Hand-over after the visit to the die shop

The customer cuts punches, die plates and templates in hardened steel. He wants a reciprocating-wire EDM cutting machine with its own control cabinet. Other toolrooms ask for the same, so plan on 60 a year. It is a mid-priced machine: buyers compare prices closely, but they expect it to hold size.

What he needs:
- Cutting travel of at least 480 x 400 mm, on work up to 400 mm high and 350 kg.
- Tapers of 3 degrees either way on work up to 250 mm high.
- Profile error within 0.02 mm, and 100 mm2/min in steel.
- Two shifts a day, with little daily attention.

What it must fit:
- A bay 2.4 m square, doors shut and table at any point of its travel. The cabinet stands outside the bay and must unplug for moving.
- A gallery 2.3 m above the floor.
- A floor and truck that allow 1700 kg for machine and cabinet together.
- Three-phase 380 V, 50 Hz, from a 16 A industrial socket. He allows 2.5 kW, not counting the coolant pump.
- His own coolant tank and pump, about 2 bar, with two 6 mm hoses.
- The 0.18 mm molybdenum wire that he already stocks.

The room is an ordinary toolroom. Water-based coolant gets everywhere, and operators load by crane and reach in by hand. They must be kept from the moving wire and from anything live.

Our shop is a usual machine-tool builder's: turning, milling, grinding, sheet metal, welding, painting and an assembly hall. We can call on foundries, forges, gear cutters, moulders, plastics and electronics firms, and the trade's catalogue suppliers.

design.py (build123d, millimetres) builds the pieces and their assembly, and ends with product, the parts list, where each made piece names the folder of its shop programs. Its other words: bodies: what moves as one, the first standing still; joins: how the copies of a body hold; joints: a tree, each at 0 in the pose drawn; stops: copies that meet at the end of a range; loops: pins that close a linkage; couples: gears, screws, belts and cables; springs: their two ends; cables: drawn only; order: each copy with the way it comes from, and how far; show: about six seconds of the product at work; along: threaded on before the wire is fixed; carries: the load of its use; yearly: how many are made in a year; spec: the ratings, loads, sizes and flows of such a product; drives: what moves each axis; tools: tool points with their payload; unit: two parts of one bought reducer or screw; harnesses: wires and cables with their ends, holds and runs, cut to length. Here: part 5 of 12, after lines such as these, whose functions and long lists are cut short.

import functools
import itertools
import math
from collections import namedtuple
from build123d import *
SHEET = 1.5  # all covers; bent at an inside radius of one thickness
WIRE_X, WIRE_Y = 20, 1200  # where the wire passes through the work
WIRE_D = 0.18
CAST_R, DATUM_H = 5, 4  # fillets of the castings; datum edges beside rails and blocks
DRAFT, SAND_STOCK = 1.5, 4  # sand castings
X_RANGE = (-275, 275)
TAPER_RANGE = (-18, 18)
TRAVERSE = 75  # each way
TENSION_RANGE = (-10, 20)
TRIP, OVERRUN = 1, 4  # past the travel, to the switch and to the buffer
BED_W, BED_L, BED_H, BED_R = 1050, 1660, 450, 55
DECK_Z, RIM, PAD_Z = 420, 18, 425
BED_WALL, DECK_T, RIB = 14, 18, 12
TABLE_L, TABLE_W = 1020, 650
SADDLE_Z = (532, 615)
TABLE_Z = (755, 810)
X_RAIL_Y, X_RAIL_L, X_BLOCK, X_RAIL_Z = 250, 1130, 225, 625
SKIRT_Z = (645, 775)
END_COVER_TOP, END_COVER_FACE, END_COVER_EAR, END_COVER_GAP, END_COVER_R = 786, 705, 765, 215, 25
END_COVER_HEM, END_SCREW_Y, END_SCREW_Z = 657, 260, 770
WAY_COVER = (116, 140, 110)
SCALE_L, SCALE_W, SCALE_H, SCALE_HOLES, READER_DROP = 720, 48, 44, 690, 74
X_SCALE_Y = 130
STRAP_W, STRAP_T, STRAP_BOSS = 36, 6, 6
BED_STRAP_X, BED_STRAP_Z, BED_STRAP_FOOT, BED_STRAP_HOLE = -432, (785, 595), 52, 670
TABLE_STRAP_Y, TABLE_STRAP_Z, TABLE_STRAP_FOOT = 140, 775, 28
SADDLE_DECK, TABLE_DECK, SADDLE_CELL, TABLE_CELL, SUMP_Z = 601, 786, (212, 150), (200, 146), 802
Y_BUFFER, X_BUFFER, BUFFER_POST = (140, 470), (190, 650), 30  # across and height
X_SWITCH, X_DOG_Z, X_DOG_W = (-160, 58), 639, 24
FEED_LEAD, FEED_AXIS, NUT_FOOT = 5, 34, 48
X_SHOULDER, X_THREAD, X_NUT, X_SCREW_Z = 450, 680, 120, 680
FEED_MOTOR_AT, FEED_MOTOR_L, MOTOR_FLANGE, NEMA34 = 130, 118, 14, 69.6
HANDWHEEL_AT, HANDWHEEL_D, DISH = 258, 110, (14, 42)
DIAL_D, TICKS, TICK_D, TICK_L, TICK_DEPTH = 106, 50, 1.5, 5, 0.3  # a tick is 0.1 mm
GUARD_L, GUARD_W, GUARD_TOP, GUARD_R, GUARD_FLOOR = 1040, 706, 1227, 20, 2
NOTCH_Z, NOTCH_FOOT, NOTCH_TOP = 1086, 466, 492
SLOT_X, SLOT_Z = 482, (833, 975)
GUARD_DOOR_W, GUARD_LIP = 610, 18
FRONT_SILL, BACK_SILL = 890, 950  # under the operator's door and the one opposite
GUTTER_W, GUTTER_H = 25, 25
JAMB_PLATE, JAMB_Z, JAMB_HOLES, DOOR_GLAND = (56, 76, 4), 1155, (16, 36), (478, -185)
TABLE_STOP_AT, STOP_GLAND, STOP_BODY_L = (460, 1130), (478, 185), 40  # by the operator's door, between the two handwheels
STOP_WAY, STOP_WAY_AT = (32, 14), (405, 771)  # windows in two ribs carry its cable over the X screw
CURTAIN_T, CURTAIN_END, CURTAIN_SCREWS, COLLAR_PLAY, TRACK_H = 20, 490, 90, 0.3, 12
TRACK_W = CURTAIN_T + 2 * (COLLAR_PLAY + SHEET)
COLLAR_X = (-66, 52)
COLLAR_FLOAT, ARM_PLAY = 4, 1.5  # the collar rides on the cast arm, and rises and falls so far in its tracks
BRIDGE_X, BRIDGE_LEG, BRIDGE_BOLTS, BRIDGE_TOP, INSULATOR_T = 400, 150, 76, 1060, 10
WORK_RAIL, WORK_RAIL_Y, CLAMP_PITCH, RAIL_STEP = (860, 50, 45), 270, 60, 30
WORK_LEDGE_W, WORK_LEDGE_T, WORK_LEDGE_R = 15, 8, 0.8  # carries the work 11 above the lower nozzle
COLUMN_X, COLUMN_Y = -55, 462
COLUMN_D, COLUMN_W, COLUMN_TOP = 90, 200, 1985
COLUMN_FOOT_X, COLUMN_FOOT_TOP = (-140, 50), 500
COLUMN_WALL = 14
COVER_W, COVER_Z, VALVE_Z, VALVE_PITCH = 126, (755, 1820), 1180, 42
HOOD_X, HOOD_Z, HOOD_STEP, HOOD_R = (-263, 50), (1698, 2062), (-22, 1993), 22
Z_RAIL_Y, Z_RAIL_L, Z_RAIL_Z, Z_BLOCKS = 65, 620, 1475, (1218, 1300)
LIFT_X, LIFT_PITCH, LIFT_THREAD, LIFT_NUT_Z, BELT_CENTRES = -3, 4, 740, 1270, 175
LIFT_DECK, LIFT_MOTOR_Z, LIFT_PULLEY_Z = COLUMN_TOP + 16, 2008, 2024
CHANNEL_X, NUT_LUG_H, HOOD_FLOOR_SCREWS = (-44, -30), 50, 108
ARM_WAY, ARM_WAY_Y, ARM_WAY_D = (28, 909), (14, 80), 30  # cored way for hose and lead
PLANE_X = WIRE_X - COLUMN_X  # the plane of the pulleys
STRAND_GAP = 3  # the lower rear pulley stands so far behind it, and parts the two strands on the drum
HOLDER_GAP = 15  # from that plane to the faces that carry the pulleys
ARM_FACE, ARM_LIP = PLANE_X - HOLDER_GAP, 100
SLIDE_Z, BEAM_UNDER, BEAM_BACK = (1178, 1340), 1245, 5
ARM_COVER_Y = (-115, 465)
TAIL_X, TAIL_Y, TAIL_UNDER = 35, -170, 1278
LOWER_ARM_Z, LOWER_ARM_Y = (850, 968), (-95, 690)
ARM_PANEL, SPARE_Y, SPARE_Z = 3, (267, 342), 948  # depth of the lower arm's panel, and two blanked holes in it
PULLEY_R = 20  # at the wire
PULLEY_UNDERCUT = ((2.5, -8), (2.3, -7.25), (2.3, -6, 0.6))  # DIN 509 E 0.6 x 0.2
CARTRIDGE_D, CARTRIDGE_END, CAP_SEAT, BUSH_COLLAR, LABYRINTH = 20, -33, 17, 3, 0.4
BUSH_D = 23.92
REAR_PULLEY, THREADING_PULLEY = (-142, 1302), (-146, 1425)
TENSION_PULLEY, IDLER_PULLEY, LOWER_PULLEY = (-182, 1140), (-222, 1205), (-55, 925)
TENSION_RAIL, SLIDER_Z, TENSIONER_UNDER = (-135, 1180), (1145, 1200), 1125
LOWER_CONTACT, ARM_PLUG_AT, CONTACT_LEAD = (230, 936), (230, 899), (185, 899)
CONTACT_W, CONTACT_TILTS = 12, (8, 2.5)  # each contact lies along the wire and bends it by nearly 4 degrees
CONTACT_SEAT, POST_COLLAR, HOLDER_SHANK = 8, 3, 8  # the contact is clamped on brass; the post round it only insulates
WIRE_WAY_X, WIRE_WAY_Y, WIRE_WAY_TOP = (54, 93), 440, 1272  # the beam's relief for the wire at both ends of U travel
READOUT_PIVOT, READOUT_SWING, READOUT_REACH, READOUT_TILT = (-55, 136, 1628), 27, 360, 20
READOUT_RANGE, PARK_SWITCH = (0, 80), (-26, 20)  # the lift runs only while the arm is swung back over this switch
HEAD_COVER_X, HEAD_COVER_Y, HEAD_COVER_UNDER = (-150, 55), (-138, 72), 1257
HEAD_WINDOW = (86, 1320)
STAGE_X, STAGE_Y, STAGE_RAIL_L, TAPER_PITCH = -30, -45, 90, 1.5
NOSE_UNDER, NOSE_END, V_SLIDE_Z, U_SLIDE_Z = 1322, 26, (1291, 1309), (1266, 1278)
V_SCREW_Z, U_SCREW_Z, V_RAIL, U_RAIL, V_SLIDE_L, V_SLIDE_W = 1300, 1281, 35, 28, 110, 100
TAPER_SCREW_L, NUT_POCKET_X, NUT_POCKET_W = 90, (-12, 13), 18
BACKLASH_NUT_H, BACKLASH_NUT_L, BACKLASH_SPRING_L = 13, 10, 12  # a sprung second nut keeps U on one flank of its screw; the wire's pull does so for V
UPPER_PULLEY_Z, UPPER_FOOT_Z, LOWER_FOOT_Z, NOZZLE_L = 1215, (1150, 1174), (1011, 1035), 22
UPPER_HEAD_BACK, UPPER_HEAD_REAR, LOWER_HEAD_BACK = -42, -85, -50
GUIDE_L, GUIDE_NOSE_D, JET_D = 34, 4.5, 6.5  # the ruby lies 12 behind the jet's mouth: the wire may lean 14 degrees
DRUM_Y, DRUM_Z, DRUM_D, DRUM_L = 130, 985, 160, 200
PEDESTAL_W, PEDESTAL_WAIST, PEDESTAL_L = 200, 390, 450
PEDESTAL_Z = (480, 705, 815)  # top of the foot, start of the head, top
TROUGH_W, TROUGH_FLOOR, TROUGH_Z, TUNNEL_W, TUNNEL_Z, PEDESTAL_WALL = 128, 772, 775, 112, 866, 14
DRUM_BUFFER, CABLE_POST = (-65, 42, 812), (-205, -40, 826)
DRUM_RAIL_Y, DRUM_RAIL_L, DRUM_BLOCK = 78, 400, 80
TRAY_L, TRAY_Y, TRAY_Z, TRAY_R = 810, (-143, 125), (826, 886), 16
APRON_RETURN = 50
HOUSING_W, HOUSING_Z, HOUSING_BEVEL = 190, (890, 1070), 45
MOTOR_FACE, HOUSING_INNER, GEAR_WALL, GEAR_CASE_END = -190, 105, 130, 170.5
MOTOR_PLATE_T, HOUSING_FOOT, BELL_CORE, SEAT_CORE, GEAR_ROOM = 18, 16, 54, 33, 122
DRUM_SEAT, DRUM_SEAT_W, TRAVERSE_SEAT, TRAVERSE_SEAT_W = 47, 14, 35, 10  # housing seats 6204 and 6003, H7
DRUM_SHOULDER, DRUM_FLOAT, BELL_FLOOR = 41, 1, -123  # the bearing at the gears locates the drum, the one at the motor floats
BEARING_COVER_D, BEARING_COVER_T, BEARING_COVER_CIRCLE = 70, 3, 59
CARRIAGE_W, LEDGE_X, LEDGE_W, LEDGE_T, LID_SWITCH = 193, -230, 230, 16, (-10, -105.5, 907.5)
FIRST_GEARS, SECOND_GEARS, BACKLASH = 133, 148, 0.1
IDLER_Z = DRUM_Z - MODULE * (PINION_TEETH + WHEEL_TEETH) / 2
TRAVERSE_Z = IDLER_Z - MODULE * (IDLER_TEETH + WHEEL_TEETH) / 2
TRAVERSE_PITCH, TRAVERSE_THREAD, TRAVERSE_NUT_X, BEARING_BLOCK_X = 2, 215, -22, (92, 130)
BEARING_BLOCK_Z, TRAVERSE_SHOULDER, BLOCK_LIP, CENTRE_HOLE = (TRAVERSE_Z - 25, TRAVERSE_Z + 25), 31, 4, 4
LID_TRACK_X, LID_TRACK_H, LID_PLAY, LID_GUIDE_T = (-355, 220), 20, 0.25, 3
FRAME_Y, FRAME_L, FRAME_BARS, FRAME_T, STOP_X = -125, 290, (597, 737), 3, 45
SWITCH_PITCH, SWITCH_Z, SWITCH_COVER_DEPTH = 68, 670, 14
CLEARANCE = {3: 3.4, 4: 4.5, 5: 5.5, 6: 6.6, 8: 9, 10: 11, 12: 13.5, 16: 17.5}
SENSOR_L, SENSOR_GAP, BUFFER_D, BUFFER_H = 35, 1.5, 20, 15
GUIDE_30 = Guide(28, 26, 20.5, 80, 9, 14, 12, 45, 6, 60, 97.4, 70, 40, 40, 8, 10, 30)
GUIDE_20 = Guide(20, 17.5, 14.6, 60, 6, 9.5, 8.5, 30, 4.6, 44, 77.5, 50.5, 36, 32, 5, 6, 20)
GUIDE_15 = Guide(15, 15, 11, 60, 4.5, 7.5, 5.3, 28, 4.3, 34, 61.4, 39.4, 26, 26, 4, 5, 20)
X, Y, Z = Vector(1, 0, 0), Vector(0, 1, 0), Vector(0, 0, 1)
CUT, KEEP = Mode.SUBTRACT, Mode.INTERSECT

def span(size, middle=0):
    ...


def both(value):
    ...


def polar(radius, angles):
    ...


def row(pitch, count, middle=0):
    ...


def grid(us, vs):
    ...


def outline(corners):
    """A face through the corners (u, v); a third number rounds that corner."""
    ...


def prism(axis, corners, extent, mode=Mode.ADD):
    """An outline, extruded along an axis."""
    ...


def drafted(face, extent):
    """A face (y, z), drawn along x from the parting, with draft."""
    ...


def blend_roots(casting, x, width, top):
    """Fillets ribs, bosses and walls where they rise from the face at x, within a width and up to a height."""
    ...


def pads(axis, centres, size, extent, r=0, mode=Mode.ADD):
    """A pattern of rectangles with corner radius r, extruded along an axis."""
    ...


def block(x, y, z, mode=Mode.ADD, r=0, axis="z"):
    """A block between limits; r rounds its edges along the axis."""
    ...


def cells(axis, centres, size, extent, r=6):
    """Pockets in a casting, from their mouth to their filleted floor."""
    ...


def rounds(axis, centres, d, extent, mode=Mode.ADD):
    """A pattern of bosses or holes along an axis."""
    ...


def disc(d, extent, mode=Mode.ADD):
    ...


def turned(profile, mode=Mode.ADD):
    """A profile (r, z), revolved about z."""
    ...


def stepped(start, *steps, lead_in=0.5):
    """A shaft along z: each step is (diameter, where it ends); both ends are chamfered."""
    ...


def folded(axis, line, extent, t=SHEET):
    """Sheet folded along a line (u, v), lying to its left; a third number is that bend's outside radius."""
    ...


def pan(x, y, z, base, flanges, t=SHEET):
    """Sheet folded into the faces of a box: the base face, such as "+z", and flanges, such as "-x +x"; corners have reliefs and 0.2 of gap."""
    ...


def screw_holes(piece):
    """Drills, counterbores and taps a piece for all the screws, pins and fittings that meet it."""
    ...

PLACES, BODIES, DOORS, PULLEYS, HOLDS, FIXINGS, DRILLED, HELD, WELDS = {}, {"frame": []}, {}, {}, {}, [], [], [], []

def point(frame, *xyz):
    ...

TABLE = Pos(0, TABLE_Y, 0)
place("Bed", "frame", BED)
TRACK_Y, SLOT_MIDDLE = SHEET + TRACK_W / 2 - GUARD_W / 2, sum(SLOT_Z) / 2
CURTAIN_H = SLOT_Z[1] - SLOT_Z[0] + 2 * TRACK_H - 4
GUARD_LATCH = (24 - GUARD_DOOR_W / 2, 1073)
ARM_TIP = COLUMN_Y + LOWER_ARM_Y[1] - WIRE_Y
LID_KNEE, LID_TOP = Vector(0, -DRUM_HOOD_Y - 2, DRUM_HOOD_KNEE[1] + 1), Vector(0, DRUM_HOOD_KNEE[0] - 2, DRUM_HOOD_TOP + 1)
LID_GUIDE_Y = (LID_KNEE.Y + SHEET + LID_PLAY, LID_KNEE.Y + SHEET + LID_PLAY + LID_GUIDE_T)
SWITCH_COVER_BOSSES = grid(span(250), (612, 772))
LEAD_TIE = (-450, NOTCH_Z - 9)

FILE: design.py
def table_casting():
    (under, top), (along, across) = TABLE_Z, TABLE_CELL
    seat, block_top, strike = X_SCREW_Z + FEED_AXIS, X_RAIL_Z + GUIDE_30.top, X_RANGE[1] + BUFFER_POST / 2 + BUFFER_H + OVERRUN
    with BuildPart() as table:
        side = [(TABLE_W / 2, top), (TABLE_W / 2, 736), (288, 736, 3), (288, 720, 3), (220, 720, 3), (220, under)]
        prism("x", side + [(-y, *rest) for y, *rest in side[::-1]], span(TABLE_L))
        cells("z", grid(row(along, 5), row(across, 3)), (along - RIB, across - RIB), (under, TABLE_DECK))
        cells("z", grid([0], both(256)), (360, 42), (720, TABLE_DECK))
        cells("z", grid(both(378), both(256)), (216, 42), (720, TABLE_DECK))
        cells("z", [(0, 0)], (2 * BRIDGE_X - 110, 390), (top, SUMP_Z), 25)
        pads("y", [STOP_WAY_AT], STOP_WAY, span(across + 2 * RIB), 6, CUT)
        rounds("z", [spot for x in both(BRIDGE_X) for spot in grid(span(BRIDGE_BOLTS, x), both(BRIDGE_LEG))], 26, (TABLE_DECK - 6, TABLE_DECK))  # the bridges' holes stay blind
        for s in (-1, 1):  # cored out over the blocks
            cells("y", [(x, TABLE_DECK - 22) for x in both(X_BLOCK)], (70, 44), (s * (X_RAIL_Y - 40), s * (X_RAIL_Y + 58)), 6)
        pads("z", grid(both(X_BLOCK), both(X_RAIL_Y + 6)), (76, 72), (block_top, 740), 6)
        pads("z", [(x, X_RAIL_Y + GUIDE_30.block_w / 2 + 6) for x in both(X_BLOCK)], (60, 12), (block_top - DATUM_H, block_top))
        block((X_SHOULDER - 4, X_SHOULDER + FEED_MOTOR_AT - 16), span(100), (seat, under + 10), r=6)  # seats of the feed drive
        pads("z", [(X_SHOULDER - X_THREAD - 6, 0)], (40, 100), (seat, TABLE_DECK), 6)
        pads("z", [(x, X_SCALE_Y) for x in span(SCALE_HOLES)], (30, 40), (X_RAIL_Z + READER_DROP, TABLE_DECK), 6)
        pads("z", [point(TABLE.inverse() * dog, 50, 0, 0)[:2] for dog in PLACES["Switch dog"]], (46, X_DOG_W), (under, TABLE_DECK), 4)
        for s in (-1, 1):  # lugs that meet the buffers
            prism("y", [(s * strike, TABLE_DECK), (s * strike, X_DOG_Z), (s * (strike + 18), X_DOG_Z), (s * (strike + 70), TABLE_DECK)], span(BUFFER_D, X_BUFFER[0]))
    return table.part


def make_table():
    with BuildPart() as table:
        add(table_casting())
        screw_holes("Table")
    return table.part


def make_switch_dog():
    with BuildPart() as dog:
        folded("y", [(72, 0), (20, 0), (20, X_DOG_Z - TABLE_Z[0] + 3), (0, X_DOG_Z - TABLE_Z[0] + 3)], span(X_DOG_W), 3)
        screw_holes("Switch dog")
    return dog.part


def make_nut_housing():
    with BuildPart() as housing:  # for a ball nut 25
        prism("z", [(-40, NUT_FOOT), (-40, -16), (-28, -28), (28, -28), (40, -16), (40, NUT_FOOT)], (-45, 0))
        disc(40, (-45, 0), CUT)
        screw_holes("Nut housing")
    return housing.part


def make_motor_bracket():
    with BuildPart() as bracket:  # NEMA 34 mount
        block(span(96), span(88), (-MOTOR_FLANGE, 0), r=5)
        block(span(96), (-FEED_AXIS, 10 - FEED_AXIS), (-76, -MOTOR_FLANGE))
        disc(73.1, (-3, 0), CUT)
        disc(44, (-MOTOR_FLANGE, 0), CUT)
        screw_holes("Motor bracket")
    return bracket.part


def make_y_drive_cover():
    side, hem, top = 48 + SHEET, 1 - FEED_AXIS, 44 + SHEET
    with BuildPart() as cover:
        folded("z", [(side, hem), (side, top), (-side, top), (-side, hem)], (-84, FEED_MOTOR_L + 6))
        prism("y", [(-2, FEED_MOTOR_L + 6), (0, FEED_MOTOR_L), (2, FEED_MOTOR_L + 6)], (0, top), CUT)  # index of the dial
        screw_holes("Y drive cover")
    return cover.part


TICK_PLACES = polar((DIAL_D + TICK_D) / 2 - TICK_DEPTH, [90 + 360 * k / TICKS for k in range(TICKS)])


def make_handwheel():
    rim, dial = HANDWHEEL_D / 2, DIAL_D / 2
    with BuildPart() as wheel:
        turned([(7, 0), (dial, 0, 0.5), (dial, 14, 1), (34, 14, 1), (34, 28, 1), (rim, 28, 3), (rim, 42, 4), (DISH[1] + 3, 42), (DISH[1], 39), (DISH[0], 39), (DISH[0], 50, 2), (0, 50), (0, 31), (7, 31)])
        rounds("z", TICK_PLACES, TICK_D, (0, TICK_L), CUT)
        screw_holes("Handwheel")
    return wheel.part


def make_scale_hanger():
    with BuildPart() as hanger:
        folded("x", [(0, 44), (0, 0), (36, 0)], span(64), 4)
        pads("y", [(x, 30) for x in span(44)], (CLEARANCE[5], 16), (0, 4), CLEARANCE[5] / 2, CUT)
        screw_holes("Scale hanger")
    return hanger.part


def make_skirt():
    with BuildPart() as skirt:
        block(span(TABLE_L), (SKIRT_Z[0] - SKIRT_Z[1], 0), (0, SHEET), r=2)
        screw_holes("Skirt")
    return skirt.part


def make_end_cover():
    root, top, side, drop = TABLE_L / 2, END_COVER_TOP, TABLE_W / 2, SADDLE_Z[1] + 3
    flat_end, wrap = END_COVER_EAR - END_COVER_R - 2, [(END_COVER_EAR, END_COVER_HEM), (END_COVER_EAR, top, END_COVER_R)]
    with BuildPart() as cover:
        folded("y", [(END_COVER_FACE - 5, top), (root, top), (root, TABLE_Z[0])], both(side - SHEET))
        block((root, root + 6), span(110), (TABLE_Z[0], top - 15), CUT)
        folded("y", [(END_COVER_FACE, X_SCREW_Z + 10), (END_COVER_FACE, top), (END_COVER_FACE - 10, top)], both(END_COVER_GAP - SHEET))
        for s in (-1, 1):
            folded("y", [*wrap, (flat_end + SHEET, top)], (s * END_COVER_GAP, s * (side - 0.2)))
            block((END_COVER_FACE - 5, flat_end + SHEET), (s * END_COVER_GAP, s * (side - SHEET)), (top - SHEET, top))
            pan((root + 5, flat_end), (s * END_COVER_GAP, s * (side + SHEET)), (drop, top), "+z", "-y" if s < 0 else "+y")
            prism("y", [(root + 1, drop), (END_COVER_EAR, drop, 8), (END_COVER_EAR, top - 3, END_COVER_R - 5), (root + 1, top - 3)], (s * side, s * (side + SHEET)))
        pads("x", [(0, X_SCREW_Z + DIAL_D / 2 + 5)], (2, 10), span(6, END_COVER_FACE), mode=CUT)  # index of the dial
        screw_holes("End cover")
    return cover.part


def make_end_cover_cheek():
    back, hem = END_COVER_FACE - END_COVER_EAR - 3, END_COVER_HEM - END_COVER_TOP
    with BuildPart() as cheek:
        prism("y", [(back, hem), (-SHEET, hem), (-SHEET, -SHEET, END_COVER_R - SHEET), (back, -SHEET)], span(SHEET))
    return cheek.part


def make_way_cover():
    with BuildPart() as cover:
        pan(span(WAY_COVER[0]), (2, WAY_COVER[1]), (-WAY_COVER[2], SHEET), "+z", "-x +x +y")
        screw_holes("Way cover")
    return cover.part


def make_bed_strap():
    with BuildPart() as strap:
        folded("x", [(-BED_STRAP_FOOT - 25, 0), (0, 0, 14), (0, TABLE_Z[1] - 5 - BED_H)], span(STRAP_W), STRAP_T)
        rounds("y", [(0, BED_STRAP_HOLE - BED_H)], CLEARANCE[10], (-STRAP_T, 0), CUT)
        screw_holes("Bed strap")
    return strap.part


def make_table_strap():
    with BuildPart() as strap:
        folded("y", [(0, TABLE_STRAP_Z + 24 - SADDLE_Z[1]), (0, 0, 14), (TABLE_STRAP_FOOT + 18, 0)], span(STRAP_W), STRAP_T)
        screw_holes("Table strap")
    return strap.part


# ---------------------------------------------------------------- splash guard and work support

def guard_half(side):
    """One of the two parts of the guard's wall; they are welded under the doors' hinges."""
    x, y, seam = side * GUARD_L / 2, side * GUARD_W / 2, GUARD_DOOR_W / 2
    folded("z", [(x, seam), (x, y, GUARD_R), (-x, y, GUARD_R), (-x, seam)], (TABLE_Z[1], GUARD_TOP))
    for wall, sill in ((GUARD_L / 2, FRONT_SILL), (-GUARD_L / 2, BACK_SILL)):
        block(span(10, wall), span(GUARD_DOOR_W), (sill, GUARD_TOP), CUT)


def make_guard_rear():
    wall = span(10, -GUARD_W / 2)
    with BuildPart() as guard:
        guard_half(-1)
        prism("y", [(-NOTCH_TOP, GUARD_TOP), (-NOTCH_FOOT, NOTCH_Z, 4), (NOTCH_FOOT, NOTCH_Z, 4), (NOTCH_TOP, GUARD_TOP)], wall, CUT)
        block(both(SLOT_X), wall, SLOT_Z, CUT, 2, "y")
        rounds("y", [LEAD_TIE], 6, wall, CUT)
    return guard.part


def make_guard_front():
    lip = span(GUARD_L - 2 * GUARD_R - 10)
    with BuildPart() as guard:
        guard_half(1)
        block((lip[0] - 2, lip[1] + 2), span(10, GUARD_W / 2), (GUARD_TOP - 5, GUARD_TOP), CUT)
        folded("x", [(GUARD_W / 2, GUARD_TOP - 10), (GUARD_W / 2, GUARD_TOP), (GUARD_W / 2 - GUARD_LIP, GUARD_TOP)], lip)
        rounds("y", [TABLE_STOP_AT], 22.5, span(10, GUARD_W / 2), CUT)  # 22 hole
    return guard.part


def guard_door(sill, hinged):
    pan((-GUARD_LIP, 0), span(GUARD_DOOR_W - 2), (sill + 2 - GUARD_TOP, 0), "+x", f"{hinged} -z +z")


def make_front_guard_door():
    with BuildPart() as door:
        guard_door(FRONT_SILL, "+y")
        rounds("x", [(GUARD_LATCH[0], GUARD_LATCH[1] - GUARD_TOP)], 16.5, (-SHEET, 0), CUT)
    return door.part


def make_back_guard_door():
    with BuildPart() as door:
        guard_door(BACK_SILL, "-y")
    return door.part


def make_jamb_plate():
    width, height, thickness = JAMB_PLATE
    with BuildPart() as plate:
        block(span(width, 6), span(height), (-thickness, 0), r=4)
        screw_holes("Jamb plate")
    return plate.part


def make_guard_floor():
    z = (TABLE_Z[1], TABLE_Z[1] + GUARD_FLOOR)
    with BuildPart() as floor:
        block(span(GUARD_L - 2 * SHEET), span(GUARD_W - 2 * SHEET), z, r=GUARD_R - SHEET)
        block(both(BRIDGE_X + 60), both(BRIDGE_LEG + 55), z, CUT, 10)
        rounds("z", [*grid(both(DOOR_GLAND[0]), [DOOR_GLAND[1]]), STOP_GLAND], 22, z, CUT)
        screw_holes("Guard floor")
    return floor.part


def make_guard_gutter():
    x, y, z = GUARD_L / 2, GUARD_W / 2, (TABLE_Z[1], TABLE_Z[1] + GUTTER_H)
    with BuildPart() as gutter:
        pan((-x + GUARD_R, x + GUTTER_W), (-y + GUARD_R, y + GUTTER_W), z, "-z", "+x +y")
        prism("z", [(-x, -y), (x, -y), (x, y, GUARD_R), (-x, y)], z, CUT)
    return gutter.part


def make_curtain_track():
    with BuildPart() as track:
        folded("x", [(-TRACK_W / 2, TRACK_H), (-TRACK_W / 2, 0), (TRACK_W / 2, 0), (TRACK_W / 2, TRACK_H)], both(CURTAIN_END + 10))
        screw_holes("Curtain track")
    return track.part


def make_curtain_post():
    with BuildPart() as post:
        Box(10, CURTAIN_T, CURTAIN_H + 1)
        chamfer(post.edges().filter_by(Axis.X), 1.5)
        screw_holes("Curtain post")
    return post.part


def make_arm_collar():
    play, arm_z = COLLAR_PLAY, [z - SLOT_MIDDLE for z in LOWER_ARM_Z]
    with BuildPart() as collar:
        block(COLLAR_X, span(CURTAIN_T), span(CURTAIN_H + 1 - 2 * COLLAR_FLOAT))
        block((COLUMN_X - ARM_PLAY, COLUMN_X + ARM_FACE + play), span(TRACK_W), (arm_z[0] - 2 * ARM_PLAY, arm_z[1] + play), CUT, 3.5, "y")
        block((0, WIRE_X + 20), span(TRACK_W), (CONTACT_LEAD[1] - 9 - SLOT_MIDDLE, LOWER_CONTACT[1] + 17 - SLOT_MIDDLE), CUT, 5, "y")  # passes wire, contact and lead
        chamfer(collar.faces().filter_by(Axis.Y).edges(), 1)
        screw_holes("Arm collar")
    return collar.part


def work_bridge_casting():
    top = BRIDGE_TOP - TABLE_Z[1] - INSULATOR_T
    half = [(WORK_RAIL_Y + 40, top - 25), (BRIDGE_LEG + 35, top - 70, 25), (BRIDGE_LEG + 35, 20), (BRIDGE_LEG - 35, 20), (BRIDGE_LEG - 35, top - 60, 35)]
    with BuildPart() as bridge:
        prism("x", half + [(-y, *rest) for y, *rest in half[::-1]], span(22))
        block(span(50), both(WORK_RAIL_Y + 40), (top - 25, top), r=5)
        pads("z", [(0, y) for y in both(BRIDGE_LEG)], (BRIDGE_BOLTS + 28, 80), (0, 20), 6)
    return bridge.part


def make_work_bridge():
    with BuildPart() as bridge:
        add(work_bridge_casting())
        rounds("z", grid(span(BRIDGE_BOLTS), both(BRIDGE_LEG)), 15, (0, 20), CUT)
        screw_holes("Work bridge")
    return bridge.part


def make_insulating_plate():
    with BuildPart() as plate:
        block(span(BRIDGE_BOLTS + 34), span(86), (0, INSULATOR_T), r=6)
        screw_holes("Insulating plate")
    return plate.part


def make_insulating_sleeve():
    with BuildPart() as sleeve:
        stepped(-19, (14.8, 0), (24, 4))
        screw_holes("Insulating sleeve")
    return sleeve.part


def make_work_rail():
    length, width, height = WORK_RAIL
    with BuildPart() as rail:
        block(span(length), span(width), (0, height))
        chamfer(rail.edges().filter_by(Axis.X).group_by(Axis.Z)[-1], 1)
        block(span(length), (0, width / 2 + WORK_LEDGE_W), (0, WORK_LEDGE_T))
        fillet(rail.edges().filter_by(Axis.X).sort_by_distance((0, width / 2, WORK_LEDGE_T))[0], WORK_LEDGE_R)
        screw_holes("Work rail")
    return rail.part


# ---------------------------------------------------------------- column and arms

def column_casting():
    back, wall, channel, roof = -COLUMN_D, COLUMN_WALL, 1160, COLUMN_TOP - 28
    with BuildPart() as column:
        prism("y", [(0, COLUMN_FOOT_TOP), (0, COLUMN_TOP), (back, COLUMN_TOP), (back, 640, 600), (back - 16, COLUMN_FOOT_TOP)], span(COLUMN_W))
        block(COLUMN_FOOT_X, span(COLUMN_W), (PAD_Z, COLUMN_FOOT_TOP), r=5)
        block((back + wall, -wall), span(COLUMN_W - 2 * wall), (PAD_Z, roof), CUT, CAST_R)
        block((CHANNEL_X[0], -1), span(92), (channel - 12, roof), r=CAST_R)
        block((CHANNEL_X[1], 10), span(68), (channel, COLUMN_TOP), CUT, 4)  # for the lift screw
        block((-36, -wall), span(COLUMN_W - 2 * wall), LOWER_ARM_Z)
        block((-36, 0), ARM_WAY_Y, span(ARM_WAY_D + 2, ARM_WAY[1]), CUT, 12, "x")
        block((0, DATUM_H), span(8, Z_RAIL_Y - GUIDE_20.width / 2 - 4), span(Z_RAIL_L, Z_RAIL_Z))
        for window in ((790, 1080), (1110, 1330), (1385, 1785)):  # core openings behind the cover
            block((back, back + wall), span(90), window, CUT, 20, "x")
    return column.part


def make_column():
    with BuildPart() as column:
        add(column_casting())
        screw_holes("Column")
    return column.part


def make_column_cover():
    x = (-COLUMN_D - SHEET, -COLUMN_D)
    with BuildPart() as cover:
        block(x, span(COVER_W), COVER_Z, r=3, axis="x")
        rounds("x", [(y, VALVE_Z) for y in span(VALVE_PITCH)], 16.5, x, CUT)
        screw_holes("Column cover")
    return cover.part


def make_column_hood():
    (back, front), (hem, top) = HOOD_X, HOOD_Z
    with BuildPart() as hood:
        folded("y", [(front, HOOD_STEP[1]), (front, top, HOOD_R), (back, top, HOOD_R), (back, hem)], span(COLUMN_W))
    return hood.part


def make_column_hood_side():
    (back, front), (hem, top), (step_x, step_z) = HOOD_X, HOOD_Z, HOOD_STEP
    with BuildPart() as side:
        prism("y", [(back, hem), (step_x, hem, 2), (step_x, step_z, 2), (front, step_z), (front, top, HOOD_R), (back, top, HOOD_R)], span(SHEET))
        screw_holes("Column hood side")
    return side.part


def make_hood_floor():
    with BuildPart() as floor:
        pan((HOOD_X[0] + COLUMN_D + 2 * SHEET + 0.5, 0), span(COLUMN_W - 1), (0, 24), "-z", "-x +x -y +y")
        screw_holes("Hood floor")
    return floor.part


def make_lift_bracket():
    motor_x, deck = LIFT_X - BELT_CENTRES, LIFT_MOTOR_Z + 10
    with BuildPart() as bracket:
        half = [(45, COLUMN_W / 2 - 1, 6), (-100, COLUMN_W / 2 - 1, 6), (-100, 55, 10.5), (-120, 55, 0)]
        prism("z", half + [(x, -y, r) for x, y, r in half[::-1]], (COLUMN_TOP, LIFT_DECK))
        prism("y", [(-95, LIFT_DECK), (-95, deck), (motor_x - 55, deck), (motor_x - 55, LIFT_MOTOR_Z), (-120, LIFT_MOTOR_Z), (-120, LIFT_DECK)], span(110))
        rounds("z", [(LIFT_X, 0)], 40, (COLUMN_TOP, LIFT_DECK), CUT)  # FK15 mount
        rounds("z", [(motor_x, 0)], 36, (LIFT_MOTOR_Z, deck), CUT)
        screw_holes("Lift bracket")
        pads("z", [(motor_x + x, y) for x, y in polar(52, range(45, 360, 90))], (14, 7), (LIFT_MOTOR_Z, deck), 3.5, CUT)  # take-up of the belt
    return bracket.part


def make_lift_screw():
    with BuildPart() as screw:  # Tr20x4
        stepped(-LIFT_THREAD, (20, 0), (15, 42), (12, 70), lead_in=1)
        block(span(12), (5, 7), (54, 70), CUT)
    return screw.part


def make_lift_nut():
    with BuildPart() as nut:
        stepped(-10, (60, 0), (31.95, 45))
        block(span(36), span(60), (-10, 45), KEEP)
        disc(20, (-10, 45), CUT)
        screw_holes("Lift nut")
    return nut.part


def upper_arm_casting():
    top, seat, end = SLIDE_Z[1], GUIDE_20.top, WIRE_Y - COLUMN_Y + HEAD_COVER_Y[0]
    lip, nose_end = top - 14, WIRE_Y - COLUMN_Y + NOSE_END
    with BuildPart() as arm:
        block((seat, ARM_FACE), span(COLUMN_W), SLIDE_Z)
        block((8, seat), (-COLUMN_W / 2, 10 - COLUMN_W / 2), SLIDE_Z)
        block((BEAM_BACK, ARM_FACE), (COLUMN_W / 2, end), (BEAM_UNDER, top))
        block((ARM_FACE, ARM_LIP), (-COLUMN_W / 2, end), (lip, top))
        block((ARM_LIP - 12, ARM_LIP), (ARM_COVER_Y[1] + 1, end), (BEAM_UNDER, lip))
        block(WIRE_WAY_X, (WIRE_WAY_Y, end), (BEAM_UNDER, WIRE_WAY_TOP), CUT)
        block((ARM_LIP - 12, ARM_LIP), span(80, end), span(32, BEAM_UNDER + 28), CUT, 15, "x")
        cells("x", [(y, (BEAM_UNDER + top) / 2) for y in (182, 318, 524)], (124, 66), (ARM_FACE, BEAM_BACK + 12))
        block((-28, seat), span(60), (LIFT_NUT_Z, LIFT_NUT_Z + NUT_LUG_H))
        block((TAIL_X, ARM_FACE), (TAIL_Y, -COLUMN_W / 2), (TAIL_UNDER, top))
        block((BEAM_BACK, ARM_LIP), (end, end + 14), (NOSE_UNDER, top))
        block((PLANE_X + HEAD_COVER_X[0] + 20, PLANE_X + HEAD_COVER_X[1] - 15), (end + 14, nose_end), (NOSE_UNDER, top), r=6)  # carries the taper slides
        block(span(96, PLANE_X + STAGE_X), (nose_end - 14, nose_end), (V_SLIDE_Z[1] + 2, NOSE_UNDER))
        block((BEAM_BACK + 25, ARM_FACE), (end, WIRE_Y - COLUMN_Y + STAGE_Y - V_SLIDE_W / 2 + TAPER_RANGE[0] - 2), (V_SCREW_Z, NOSE_UNDER))  # stops the V slide
    return arm.part


def make_upper_arm():
    with BuildPart() as arm:
        add(upper_arm_casting())
        rounds("z", [(LIFT_X, 0)], 32, (LIFT_NUT_Z, LIFT_NUT_Z + NUT_LUG_H), CUT)
        rounds("x", [REAR_PULLEY], 24, (TAIL_X, ARM_FACE), CUT)
        screw_holes("Upper arm")
    return arm.part


def make_arm_cover():
    face = ARM_LIP + SHEET
    with BuildPart() as cover:
        folded("y", [(ARM_FACE + 8, SLIDE_Z[0]), (face, SLIDE_Z[0]), (face, SLIDE_Z[1])], ARM_COVER_Y)
        screw_holes("Arm cover")
    return cover.part


def make_name_plate():
    with BuildPart() as plate:
        block(span(470), span(108), (0, 1), r=3)
    return plate.part


def lower_arm_casting():
    under, top = LOWER_ARM_Z
    with BuildPart() as arm:
        block((0, ARM_FACE), LOWER_ARM_Y, LOWER_ARM_Z, r=4, axis="y")
        for start, stop in ((110, 205), (255, 445), (460, 650)):  # open below
            cells("z", [(ARM_WAY[0], (start + stop) / 2)], (34, stop - start), (under, top - 14), 8)
        rounds("y", [ARM_WAY], ARM_WAY_D, (ARM_WAY_Y[0] + 20, 470), CUT)
        block((0, ARM_WAY[0] + 10), ARM_WAY_Y, span(ARM_WAY_D + 2, ARM_WAY[1]), CUT, 12, "x")
        block((ARM_FACE - ARM_PANEL, ARM_FACE), (COLUMN_W / 2, LOWER_ARM_Y[1] - 12), (under + 12, top - 12), CUT, 8, "x")
        rounds("x", [LOWER_CONTACT], 26, (ARM_FACE - ARM_PANEL, ARM_FACE))
    return arm.part


def make_lower_arm():
    with BuildPart() as arm:
        add(lower_arm_casting())
        rounds("x", [LOWER_PULLEY], 24, (0, ARM_FACE), CUT)
        rounds("x", [LOWER_PULLEY], 32, (ARM_FACE - STRAND_GAP, ARM_FACE), CUT)
        screw_holes("Lower arm")
    return arm.part


def make_tensioner_body():
    back, front, rear = TAIL_X - 8, -COLUMN_W / 2 - 6, IDLER_PULLEY[0] - 20
    with BuildPart() as body:
        block((back, TAIL_X), (rear, front), (TENSIONER_UNDER, TAIL_UNDER))
        block((TAIL_X, ARM_FACE), (rear, front), (TAIL_UNDER - 12, TAIL_UNDER))
        rounds("x", [IDLER_PULLEY], 36, (TAIL_X, ARM_FACE))
        pads("x", [(front - 5, SLIDER_Z[0] + TENSION_RANGE[0] - 5), (front - 5, SLIDER_Z[1] + TENSION_RANGE[1] + 5)], (10, 10), (TAIL_X, ARM_FACE))  # stops
        rounds("x", [IDLER_PULLEY], 24, (back, ARM_FACE), CUT)
        pads("x", [(TENSION_PULLEY[0], TENSIONER_UNDER)], (28, 58), (back, TAIL_X), 12, CUT)
        rounds("z", [(ARM_FACE - 6, TENSION_RAIL[0])], 8.5, (TAIL_UNDER - 12, TAIL_UNDER - 8), CUT)
        screw_holes("Tensioner body")
    return body.part


def make_tension_slider():
    (y, z), (low, high), x = TENSION_PULLEY, SLIDER_Z, (ARM_FACE - 12, ARM_FACE)
    with BuildPart() as slider:
        prism("x", [(-107, low), (-107, high), (-152, high), (-152, z + 18, 6), (y - 18, z + 18, 17), (y - 18, z - 18, 17), (y + 18, z - 18, 17), (y + 18, low, 4.5)], x)
        rounds("x", [TENSION_PULLEY], 24, x, CUT)
        screw_holes("Tension slider")
    return slider.part


def make_threading_post():
    foot, (y, z), x = SLIDE_Z[1], THREADING_PULLEY, (ARM_FACE - 22, ARM_FACE)
    with BuildPart() as post:
        prism("x", [(TAIL_Y + 2, foot), (-108, foot), (-108, z + 16, 10), (y - 14, z + 16, 12), (y - 14, z - 14, 12), (-128, z - 14, 5.5), (-128, foot + 10, 5.5), (TAIL_Y + 2, foot + 10)], x)
        screw_holes("Threading post")
    return post.part


def make_threading_roller():
    with BuildPart() as roller:
        turned([(5.05, 0.3), (9, 0.3), (9, 10), (20, 10), (20, 12), (16, 14), (16, 16), (20, 18), (20, 20), (9, 20), (9, 29.7), (5.05, 29.7)])
    return roller.part


def make_guide_pulley():
    root, rim = PULLEY_R - WIRE_D, PULLEY_R + 1
    mouth, slinger = rim - root, 8 - LABYRINTH
    with BuildPart() as pulley:
        turned([(0, -33), (2, -33), (2.5, -32.5), *PULLEY_UNDERCUT, (4, -6), (4, -5, 0.6), (slinger, -5), (slinger, -3, 0.6), (rim, -3), (rim, -mouth), (root, 0), (rim, mouth), (rim, 3), (0, 3)])
    return pulley.part


def make_pulley_spacer():
    with BuildPart() as spacer:  # between the inner rings
        stepped(0, (8, 11), lead_in=0.2)
        disc(5.1, (0, 11), CUT)
    return spacer.part


def make_cartridge():
    lip = -3 - LABYRINTH
    with BuildPart() as cartridge:  # seats for two bearings 625; its lip closes round the pulley's hub as a labyrinth
        stepped(CARTRIDGE_END, (CARTRIDGE_D + 0.05, BUSH_COLLAR - HOLDER_GAP), (26, lip))
        disc(CAP_SEAT, (CARTRIDGE_END, -27), CUT)
        disc(13, (-27, lip), CUT)
        for seat in ((-27, -22), (-11, lip)):
            disc(15.99, seat, CUT)
    return cartridge.part


def make_cartridge_bush():
    with BuildPart() as bush:
        stepped(CARTRIDGE_END, (BUSH_D, -HOLDER_GAP), (30, BUSH_COLLAR - HOLDER_GAP))
        disc(CARTRIDGE_D, (CARTRIDGE_END, 0), CUT)
    return bush.part


def make_cartridge_cap():
    with BuildPart() as cap:  # keeps coolant from the bearings and fingers from the live spindle
        stepped(-3, (23, 0), (CAP_SEAT + 0.08, 5))
        disc(13, (-1, 5), CUT)
    return cap.part


def make_contact_post():
    with BuildPart() as post:
        stepped(-18, (12.05, 0), (22, POST_COLLAR))
        disc(HOLDER_SHANK, (-18, POST_COLLAR), CUT)
    return post.part


def make_contact_holder():
    with BuildPart() as holder:
        stepped(-12, (HOLDER_SHANK + 0.04, POST_COLLAR), (18, CONTACT_SEAT + 2))
        block(span(20), span(CONTACT_W + 0.1), (CONTACT_SEAT, CONTACT_SEAT + 2), CUT)  # keys the contact, which is turned to a fresh face when worn
        screw_holes("Contact holder")
    return holder.part


def make_readout_bracket():
    wall = COLUMN_W / 2 - READOUT_PIVOT[1]
    with BuildPart() as bracket:
        prism("x", [(wall, -20), (32, -20), (32, 0), (wall + 12, 0), (wall + 12, 60), (wall, 60)], (PARK_SWITCH[0] - 12, 25))
        screw_holes("Readout bracket")
    return bracket.part


def make_readout_arm():
    with BuildPart() as arm:
        block(span(25), (0, READOUT_REACH), (0, 40), r=3)
        disc(46, (0, 40))
        fillet(arm.edges().filter_by(Axis.Z).filter_by_position(Axis.Y, 15, 25), 8)
        disc(10.1, (0, 40), CUT)
        disc(22, (29.5, 40), CUT)
        with BuildSketch():  # limits the swing
            SlotArc(Edge.make_circle(16, start_angle=90 + READOUT_SWING - READOUT_RANGE[1], end_angle=90 + READOUT_SWING), 5.2)
        extrude(amount=7, mode=CUT)
        screw_holes("Readout arm")
    return arm.part


# ---------------------------------------------------------------- taper head

def make_head_cover():
    top, hem = SLIDE_Z[1] + SHEET, HEAD_COVER_UNDER
    with BuildPart() as cover:
        pan(HEAD_COVER_X, HEAD_COVER_Y, (hem, top), "+z", "-x +x -y +y")
        block((BEAM_BACK - PLANE_X - 0.5, ARM_LIP - PLANE_X + 0.5), span(9, HEAD_COVER_Y[0]), (hem, top), CUT)
        block(span(6, HEAD_COVER_X[0]), span(HEAD_WINDOW[0], STAGE_Y), (hem - 5, HEAD_WINDOW[1]), CUT, 3, "x")
        pads("y", [(-96, hem)], (14, 80), span(6, HEAD_COVER_Y[0]), 5, CUT)
        pads("y", [(STAGE_X, hem)], (10, 2 * (V_SCREW_Z + 5 - hem)), span(6, HEAD_COVER_Y[1]), 4, CUT)
        screw_holes("Head cover")
    return cover.part


def make_v_slide():
    with BuildPart() as slide:
        block(span(V_SLIDE_L), span(V_SLIDE_W), [z - V_SCREW_Z for z in V_SLIDE_Z])
        rounds("y", [(0, 0)], 9, (V_SLIDE_W / 2 - TAPER_SCREW_L + 6, V_SLIDE_W / 2), CUT)
        rounds("y", [(0, 0)], 12, (V_SLIDE_W / 2 - 15, V_SLIDE_W / 2), CUT)
        screw_holes("V slide")
    return slide.part


def make_u_slide():
    under, top = (z - U_SCREW_Z for z in U_SLIDE_Z)
    with BuildPart() as slide:
        block(span(60), span(90), (under, top))
        block(span(60), span(24), (top, 8.5))
        rounds("x", [(0, 0)], 9, span(60), CUT)
        rounds("x", [(0, 0)], 12, (-30, -15), CUT)
        block(NUT_POCKET_X, span(NUT_POCKET_W), (-BACKLASH_NUT_H / 2, 8.5), CUT, 3.2)
        screw_holes("U slide")
    return slide.part


def make_taper_motor_plate():
    with BuildPart() as plate:  # NEMA 17 mount
        block(span(90), (-21, 26), (0, 6), r=3)
        disc(22.1, (0, 6), CUT)
        screw_holes("Taper motor plate")
    return plate.part


def make_taper_nut():
    with BuildPart() as nut:  # Tr8x1.5
        stepped(-15, (12.03, 0))
        disc(8, (-15, 0), CUT)
    return nut.part


def make_hand_knob():
    with BuildPart() as knob:
        stepped(0, (30, 8), (38, 18), lead_in=1)
        disc(5, (0, 12), CUT)
        screw_holes("Hand knob")
    return knob.part


def make_backlash_nut():
    with BuildPart() as nut:  # Tr8x1.5; its pocket keeps it from turning
        block(span(NUT_POCKET_W - 0.1), span(BACKLASH_NUT_H - 0.1), (0, BACKLASH_NUT_L), r=1)
        disc(8, (0, BACKLASH_NUT_L), CUT)
    return nut.part


def guide_foot(face, into, back):
    """The foot round the wire: nozzle thread M16x1.5, coolant chamber, seat of the guide, and a G1/8 port."""
    block((-HOLDER_GAP, 18), span(36), (face, face + 24 * into))
    for d, depth in ((16, 9), (12, 18), (8, 24)):
        disc(d, (face, face + depth * into), CUT)
    rounds("x", [(0, face + 13 * into)], 5, (back, 0), CUT)


def make_upper_head():
    top, foot, back = U_SLIDE_Z[0], UPPER_FOOT_Z[0], UPPER_HEAD_BACK
    with BuildPart() as head:
        prism("x", [(UPPER_HEAD_REAR, foot, 5), (18, foot), (18, top - 22, 8), (-10, top - 17, 8.5), (-10, top), (UPPER_HEAD_REAR, top)], (back, -HOLDER_GAP))
        block(span(64, STAGE_X), (UPPER_HEAD_REAR, -10), (top - 10, top))
        guide_foot(foot, 1, back)
        rounds("x", [(-PULLEY_R, UPPER_PULLEY_Z)], 24, (back, -HOLDER_GAP), CUT)
        screw_holes("Upper head")
    return head.part


def make_lower_head():
    top, back = LOWER_FOOT_Z[1], LOWER_HEAD_BACK
    with BuildPart() as head:
        prism("x", [(ARM_TIP, 870), (18, 870, 8), (18, top), (-18, top), (ARM_TIP, LOWER_ARM_Z[1])], (back, -HOLDER_GAP))
        guide_foot(top, -1, back)
        rounds("x", [(-PULLEY_R, LOWER_PULLEY[1])], 24, (back, -HOLDER_GAP), CUT)
        screw_holes("Lower head")
    return head.part


def make_nozzle():
    with BuildPart() as nozzle:
        turned([(5, -7), (7.2, -7), (8, -6.2), (8, -2), (6.9, -2), (6.9, 0), (13, 0), (13, 7), (5, NOZZLE_L), (JET_D / 2, NOZZLE_L), (JET_D / 2, 12 + 0.6 * (5 - JET_D / 2)), (5, 12)])
    return nozzle.part

# ---------------------------------------------------------------- drum unit

def pedestal_casting():
    foot, head, top = PEDESTAL_Z
    end, waist, wall = PEDESTAL_L / 2, PEDESTAL_WAIST / 2, PEDESTAL_WALL
    half = [(end, PAD_Z), (end, foot, 2), (waist, foot, 3), (waist, head, 8), (end, head, 4), (end, top)]
    with BuildPart() as pedestal:
        prism("y", half + [(-x, *rest) for x, *rest in half[::-1]], span(PEDESTAL_W))
        cells("z", [(0, 0)], (PEDESTAL_WAIST - 2 * wall, PEDESTAL_W - 2 * wall), (PAD_Z, TROUGH_FLOOR - wall), 10)
        rounds("z", grid(both(120), [0]), 30, (TROUGH_FLOOR - 24, TROUGH_FLOOR))
        block(span(DRUM_RAIL_L), (0, DRUM_RAIL_Y - GUIDE_15.width / 2), (top, top + DATUM_H - 1))
        block(span(PEDESTAL_L), span(TROUGH_W), (TROUGH_FLOOR, top + 20), CUT, 8, "x")
        pads("z", [(TRAVERSE_NUT_X, 0)], (48, 88), (TROUGH_FLOOR, TROUGH_Z), 4)  # seat of the nut
        for x, y, z in (Vector(DRUM_BUFFER) + Z * 14, CABLE_POST):
            pads("z", [(x, y)], (BUFFER_POST, BUFFER_POST), (TROUGH_FLOOR, z), 4)
        block(span(240), (0, PEDESTAL_W / 2), (foot + 20, head - 25), CUT, 30, "y")  # hand hole toward the column
        rounds("y", SWITCH_COVER_BOSSES, 16, (SHEET - SWITCH_COVER_DEPTH - PEDESTAL_W / 2, -PEDESTAL_W / 2))
    return pedestal.part


def make_pedestal():
    with BuildPart() as pedestal:
        add(pedestal_casting())
        screw_holes("Pedestal")
    return pedestal.part


def carriage_casting():
    under, ledge, x = PEDESTAL_Z[2] + GUIDE_15.top, TRAY_Z[1] - SHEET, (MOTOR_FACE, GEAR_CASE_END)
    strike = TRAVERSE + BUFFER_POST / 2 + BUFFER_H + OVERRUN
    with BuildPart() as carriage:
        block(x, span(CARRIAGE_W), (under, HOUSING_Z[0]))
        block((LEDGE_X, GEAR_CASE_END), span(LEDGE_W), (ledge - LEDGE_T, ledge))
        pads("z", [(u, FRAME_Y + 16) for u in span(FRAME_L - 20)], (24, 32), (under, ledge))
        block(span(2 * DRUM_BLOCK + GUIDE_15.steel_l), (0, DRUM_RAIL_Y - GUIDE_15.block_w / 2), (under - DATUM_H, under))
        block(x, span(TUNNEL_W), (under - 20, TUNNEL_Z), CUT, 6, "x")
        pads("z", [(sum(BEARING_BLOCK_X) / 2, 0)], (44, 78), (BEARING_BLOCK_Z[1], TUNNEL_Z), 4)  # seat of the bearing block
        pads("z", [(DRUM_BUFFER[0] + u, TUNNEL_W / 2 - 13) for u in both(strike + 8)], (16, 26), (DRUM_BUFFER[2] - BUFFER_D / 2, TUNNEL_Z + 2), 2)  # lugs that meet the buffers
        block((GEAR_WALL, GEAR_CASE_END + 10), span(GEAR_ROOM), (under, HOUSING_Z[0]), CUT, 3)
    return carriage.part


def make_carriage():
    with BuildPart() as carriage:
        add(carriage_casting())
        screw_holes("Carriage")
    return carriage.part


def make_bearing_block():
    length = (BEARING_BLOCK_X[0] - BLOCK_LIP, BEARING_BLOCK_X[1])
    with BuildPart() as housing:  # carries the traverse screw
        block(length, span(72), BEARING_BLOCK_Z, r=2, axis="x")
        rounds("x", [(0, TRAVERSE_Z)], TRAVERSE_SHOULDER, length, CUT)
        rounds("x", [(0, TRAVERSE_Z)], TRAVERSE_SEAT, BEARING_BLOCK_X, CUT)
        screw_holes("Bearing block")
    return housing.part


def make_bearing_spacer():
    length = BEARING_BLOCK_X[1] - BEARING_BLOCK_X[0] - 2 * TRAVERSE_SEAT_W
    with BuildPart() as spacer:  # between the outer rings in the bearing block
        stepped(0, (TRAVERSE_SEAT - 0.1, length), lead_in=0.3)
        disc(TRAVERSE_SHOULDER - 1, (0, length), CUT)
    return spacer.part


def make_gear_pan():
    face, rim = (GEAR_CASE_END, GEAR_CASE_END + SHEET), PEDESTAL_Z[2] + GUIDE_15.top - 1
    with BuildPart() as shield:  # keeps fingers from the wheels and catches their grease
        pan((FIRST_GEARS, face[1]), span(GEAR_ROOM), (TROUGH_Z + 3, rim), "+x", "-y +y -z")
        block(face, span(GEAR_ROOM - 4 * SHEET), (rim, rim + 4))
        block(face, span(HOUSING_W), (rim + 4, TRAY_Z[1] - 3), r=3, axis="x")
        screw_holes("Gear pan")
    return shield.part


def make_gear_shield():
    face = (BEARING_BLOCK_X[1], BEARING_BLOCK_X[1] + SHEET)
    with BuildPart() as shield:  # shuts the gear pan toward the trough and retains the outer bearing
        block(face, span(TUNNEL_W - 2), (TROUGH_Z + 3, BEARING_BLOCK_Z[1]), r=3, axis="x")
        rounds("x", [(0, TRAVERSE_Z)], TRAVERSE_SHOULDER, face, CUT)
        screw_holes("Gear shield")
    return shield.part


def make_tray():
    flange = TRAY_L - 2 * APRON_RETURN - 0.4
    with BuildPart() as tray:
        block(span(TRAY_L), TRAY_Y, (TRAY_Z[1] - SHEET, TRAY_Z[1]), r=TRAY_R)
        block(span(flange + 4), span(10, TRAY_Y[1]), TRAY_Z, CUT)
        pan(span(flange), (0, TRAY_Y[1]), TRAY_Z, "+z", "+y")
        block((MOTOR_FACE - 0.5, GEAR_CASE_END + 0.5), span(CARRIAGE_W + 2), TRAY_Z, CUT, 1)
        block(span(22, LID_SWITCH[0]), (LID_SWITCH[1] - 10, 0), TRAY_Z, CUT, 2)
        screw_holes("Tray")
    return tray.part


def make_tray_apron():
    x, (front, back) = TRAY_L / 2, TRAY_Y
    half = [(x, front, TRAY_R), (x, back, TRAY_R), (x - APRON_RETURN, back)]
    with BuildPart() as apron:
        folded("z", [(-u, *rest) for u, *rest in half[::-1]] + half, (TRAY_Z[0], TRAY_Z[1] - SHEET))
    return apron.part


def make_lid_track():
    face = LID_KNEE.Y - LID_PLAY
    with BuildPart() as track:
        folded("x", [(face - 10, TRAY_Z[1]), (face, TRAY_Z[1]), (face, TRAY_Z[1] + LID_TRACK_H)], LID_TRACK_X)
    return track.part


def make_lid_guide():
    with BuildPart() as guide:
        block(LID_TRACK_X, LID_GUIDE_Y, (TRAY_Z[1], TRAY_Z[1] + LID_TRACK_H))
    return guide.part


def make_lid_flag():
    with BuildPart() as flag:  # stands over the lid's switch while the lid is shut
        folded("x", [(0, 20), (0, 0), (20, 0)], span(9))
    return flag.part


def housing_outline(grow=0, foot=HOUSING_Z[0]):
    y, top = HOUSING_W / 2 + grow, HOUSING_Z[1] + grow
    return [(-y, foot), (y, foot), (y, top - HOUSING_BEVEL), (y - HOUSING_BEVEL, top), (HOUSING_BEVEL - y, top), (-y, top - HOUSING_BEVEL)]


def on_foot(width, half):
    """A symmetric outline that stands on a housing's foot, with stock below it."""
    foot = HOUSING_Z[0] + HOUSING_FOOT + 3.5
    half = [(width / 2, HOUSING_Z[0] - SAND_STOCK), (width / 2, foot), (half[0][0], foot, 4), *half]
    return outline(half + [(-y, *rest) for y, *rest in half[::-1]])


def boss(d, z=DRUM_Z):
    return Pos(0, z) * Face(Wire.make_circle(d / 2))


def motor_housing_casting():
    parting, end, ear = MOTOR_FACE + MOTOR_PLATE_T, SAND_STOCK - HOUSING_INNER, LID_GUIDE_Y[1] + 3
    plate = housing_outline(foot=HOUSING_Z[0] - SAND_STOCK) + [(-HOUSING_W / 2, 1020), (ear, 1020, 4), (ear, 940, 4), (-HOUSING_W / 2, 940, 4)]
    with BuildPart() as housing:
        drafted(outline(plate), (parting, MOTOR_FACE - SAND_STOCK))
        drafted(on_foot(HOUSING_W, [(8, DRUM_Z)]), (parting, end))
        drafted(boss(78), (parting, end))
        fillet(housing.edges().filter_by(GeomType.PARABOLA), 4)  # between rib and barrel
        blend_roots(housing, parting, GEAR_ROOM, DRUM_Z + 40)
    return housing.part


def make_motor_housing():
    with BuildPart() as housing:
        add(motor_housing_casting())
        block((MOTOR_FACE, -HOUSING_INNER), span(2 * HOUSING_W), HOUSING_Z, KEEP)
        for d, x in ((110, (MOTOR_FACE, MOTOR_FACE + 4)), (BELL_CORE, (MOTOR_FACE, BELL_FLOOR)), (DRUM_SEAT, (BELL_FLOOR, -HOUSING_INNER))):  # IEC 71 B5 bell
            rounds("x", [(0, DRUM_Z)], d, x, CUT)
        fillet(housing.edges().filter_by(GeomType.CIRCLE).filter_by_position(Axis.X, *span(1, BELL_FLOOR)).sort_by(SortBy.RADIUS)[-1], 3)
        rounds("z", grid((-165, -137), [0]), 10, (DRUM_Z, HOUSING_Z[1]), CUT)  # for the key of the coupling's clamps
        screw_holes("Motor housing")
    return housing.part


def gear_housing_casting():
    side, top, back = GEAR_ROOM / 2, HOUSING_Z[1] - 24, GEAR_WALL - 14
    arch = on_foot(CARRIAGE_W, [(side + 17, top, 47)])
    room = outline([(side, 0), (side, top - 17, 30), (-side, top - 17, 30), (-side, 0)])
    with BuildPart() as housing:
        drafted(arch, (GEAR_WALL, back))
        drafted(boss(72), (back, HOUSING_INNER - SAND_STOCK))
        drafted(arch - room, (GEAR_WALL, GEAR_CASE_END + SAND_STOCK))
        drafted(boss(24, IDLER_Z), (GEAR_WALL, FIRST_GEARS + 1))
        for face in (back, GEAR_WALL):
            blend_roots(housing, face, GEAR_ROOM + 1, top - 16)
    return housing.part


def make_gear_housing():
    with BuildPart() as housing:
        add(gear_housing_casting())
        block((HOUSING_INNER, GEAR_CASE_END), span(2 * HOUSING_W), HOUSING_Z, KEEP)
        rounds("x", [(0, IDLER_Z)], 32, (FIRST_GEARS - 2, GEAR_CASE_END), CUT)
        rounds("x", [(0, DRUM_Z)], DRUM_SHOULDER, (HOUSING_INNER, GEAR_WALL), CUT)
        rounds("x", [(0, DRUM_Z)], DRUM_SEAT, (HOUSING_INNER, HOUSING_INNER + DRUM_SEAT_W), CUT)
        screw_holes("Gear housing")
    return housing.part


def make_bearing_cover():
    with BuildPart() as cover:  # bears on the outer ring only; its narrow gap at the shaft keeps the coolant out
        disc(BEARING_COVER_D, (0, BEARING_COVER_T))
        disc(DRUM_SHOULDER, (0, 1), CUT)
        disc(26, (0, BEARING_COVER_T), CUT)
        screw_holes("Bearing cover")
    return cover.part


def make_pinion_spacer():
    length = FIRST_GEARS - HOUSING_INNER - DRUM_SEAT_W
    with BuildPart() as spacer:
        stepped(0, (27, length), lead_in=0.3)
        disc(20.1, (0, length), CUT)
    return spacer.part
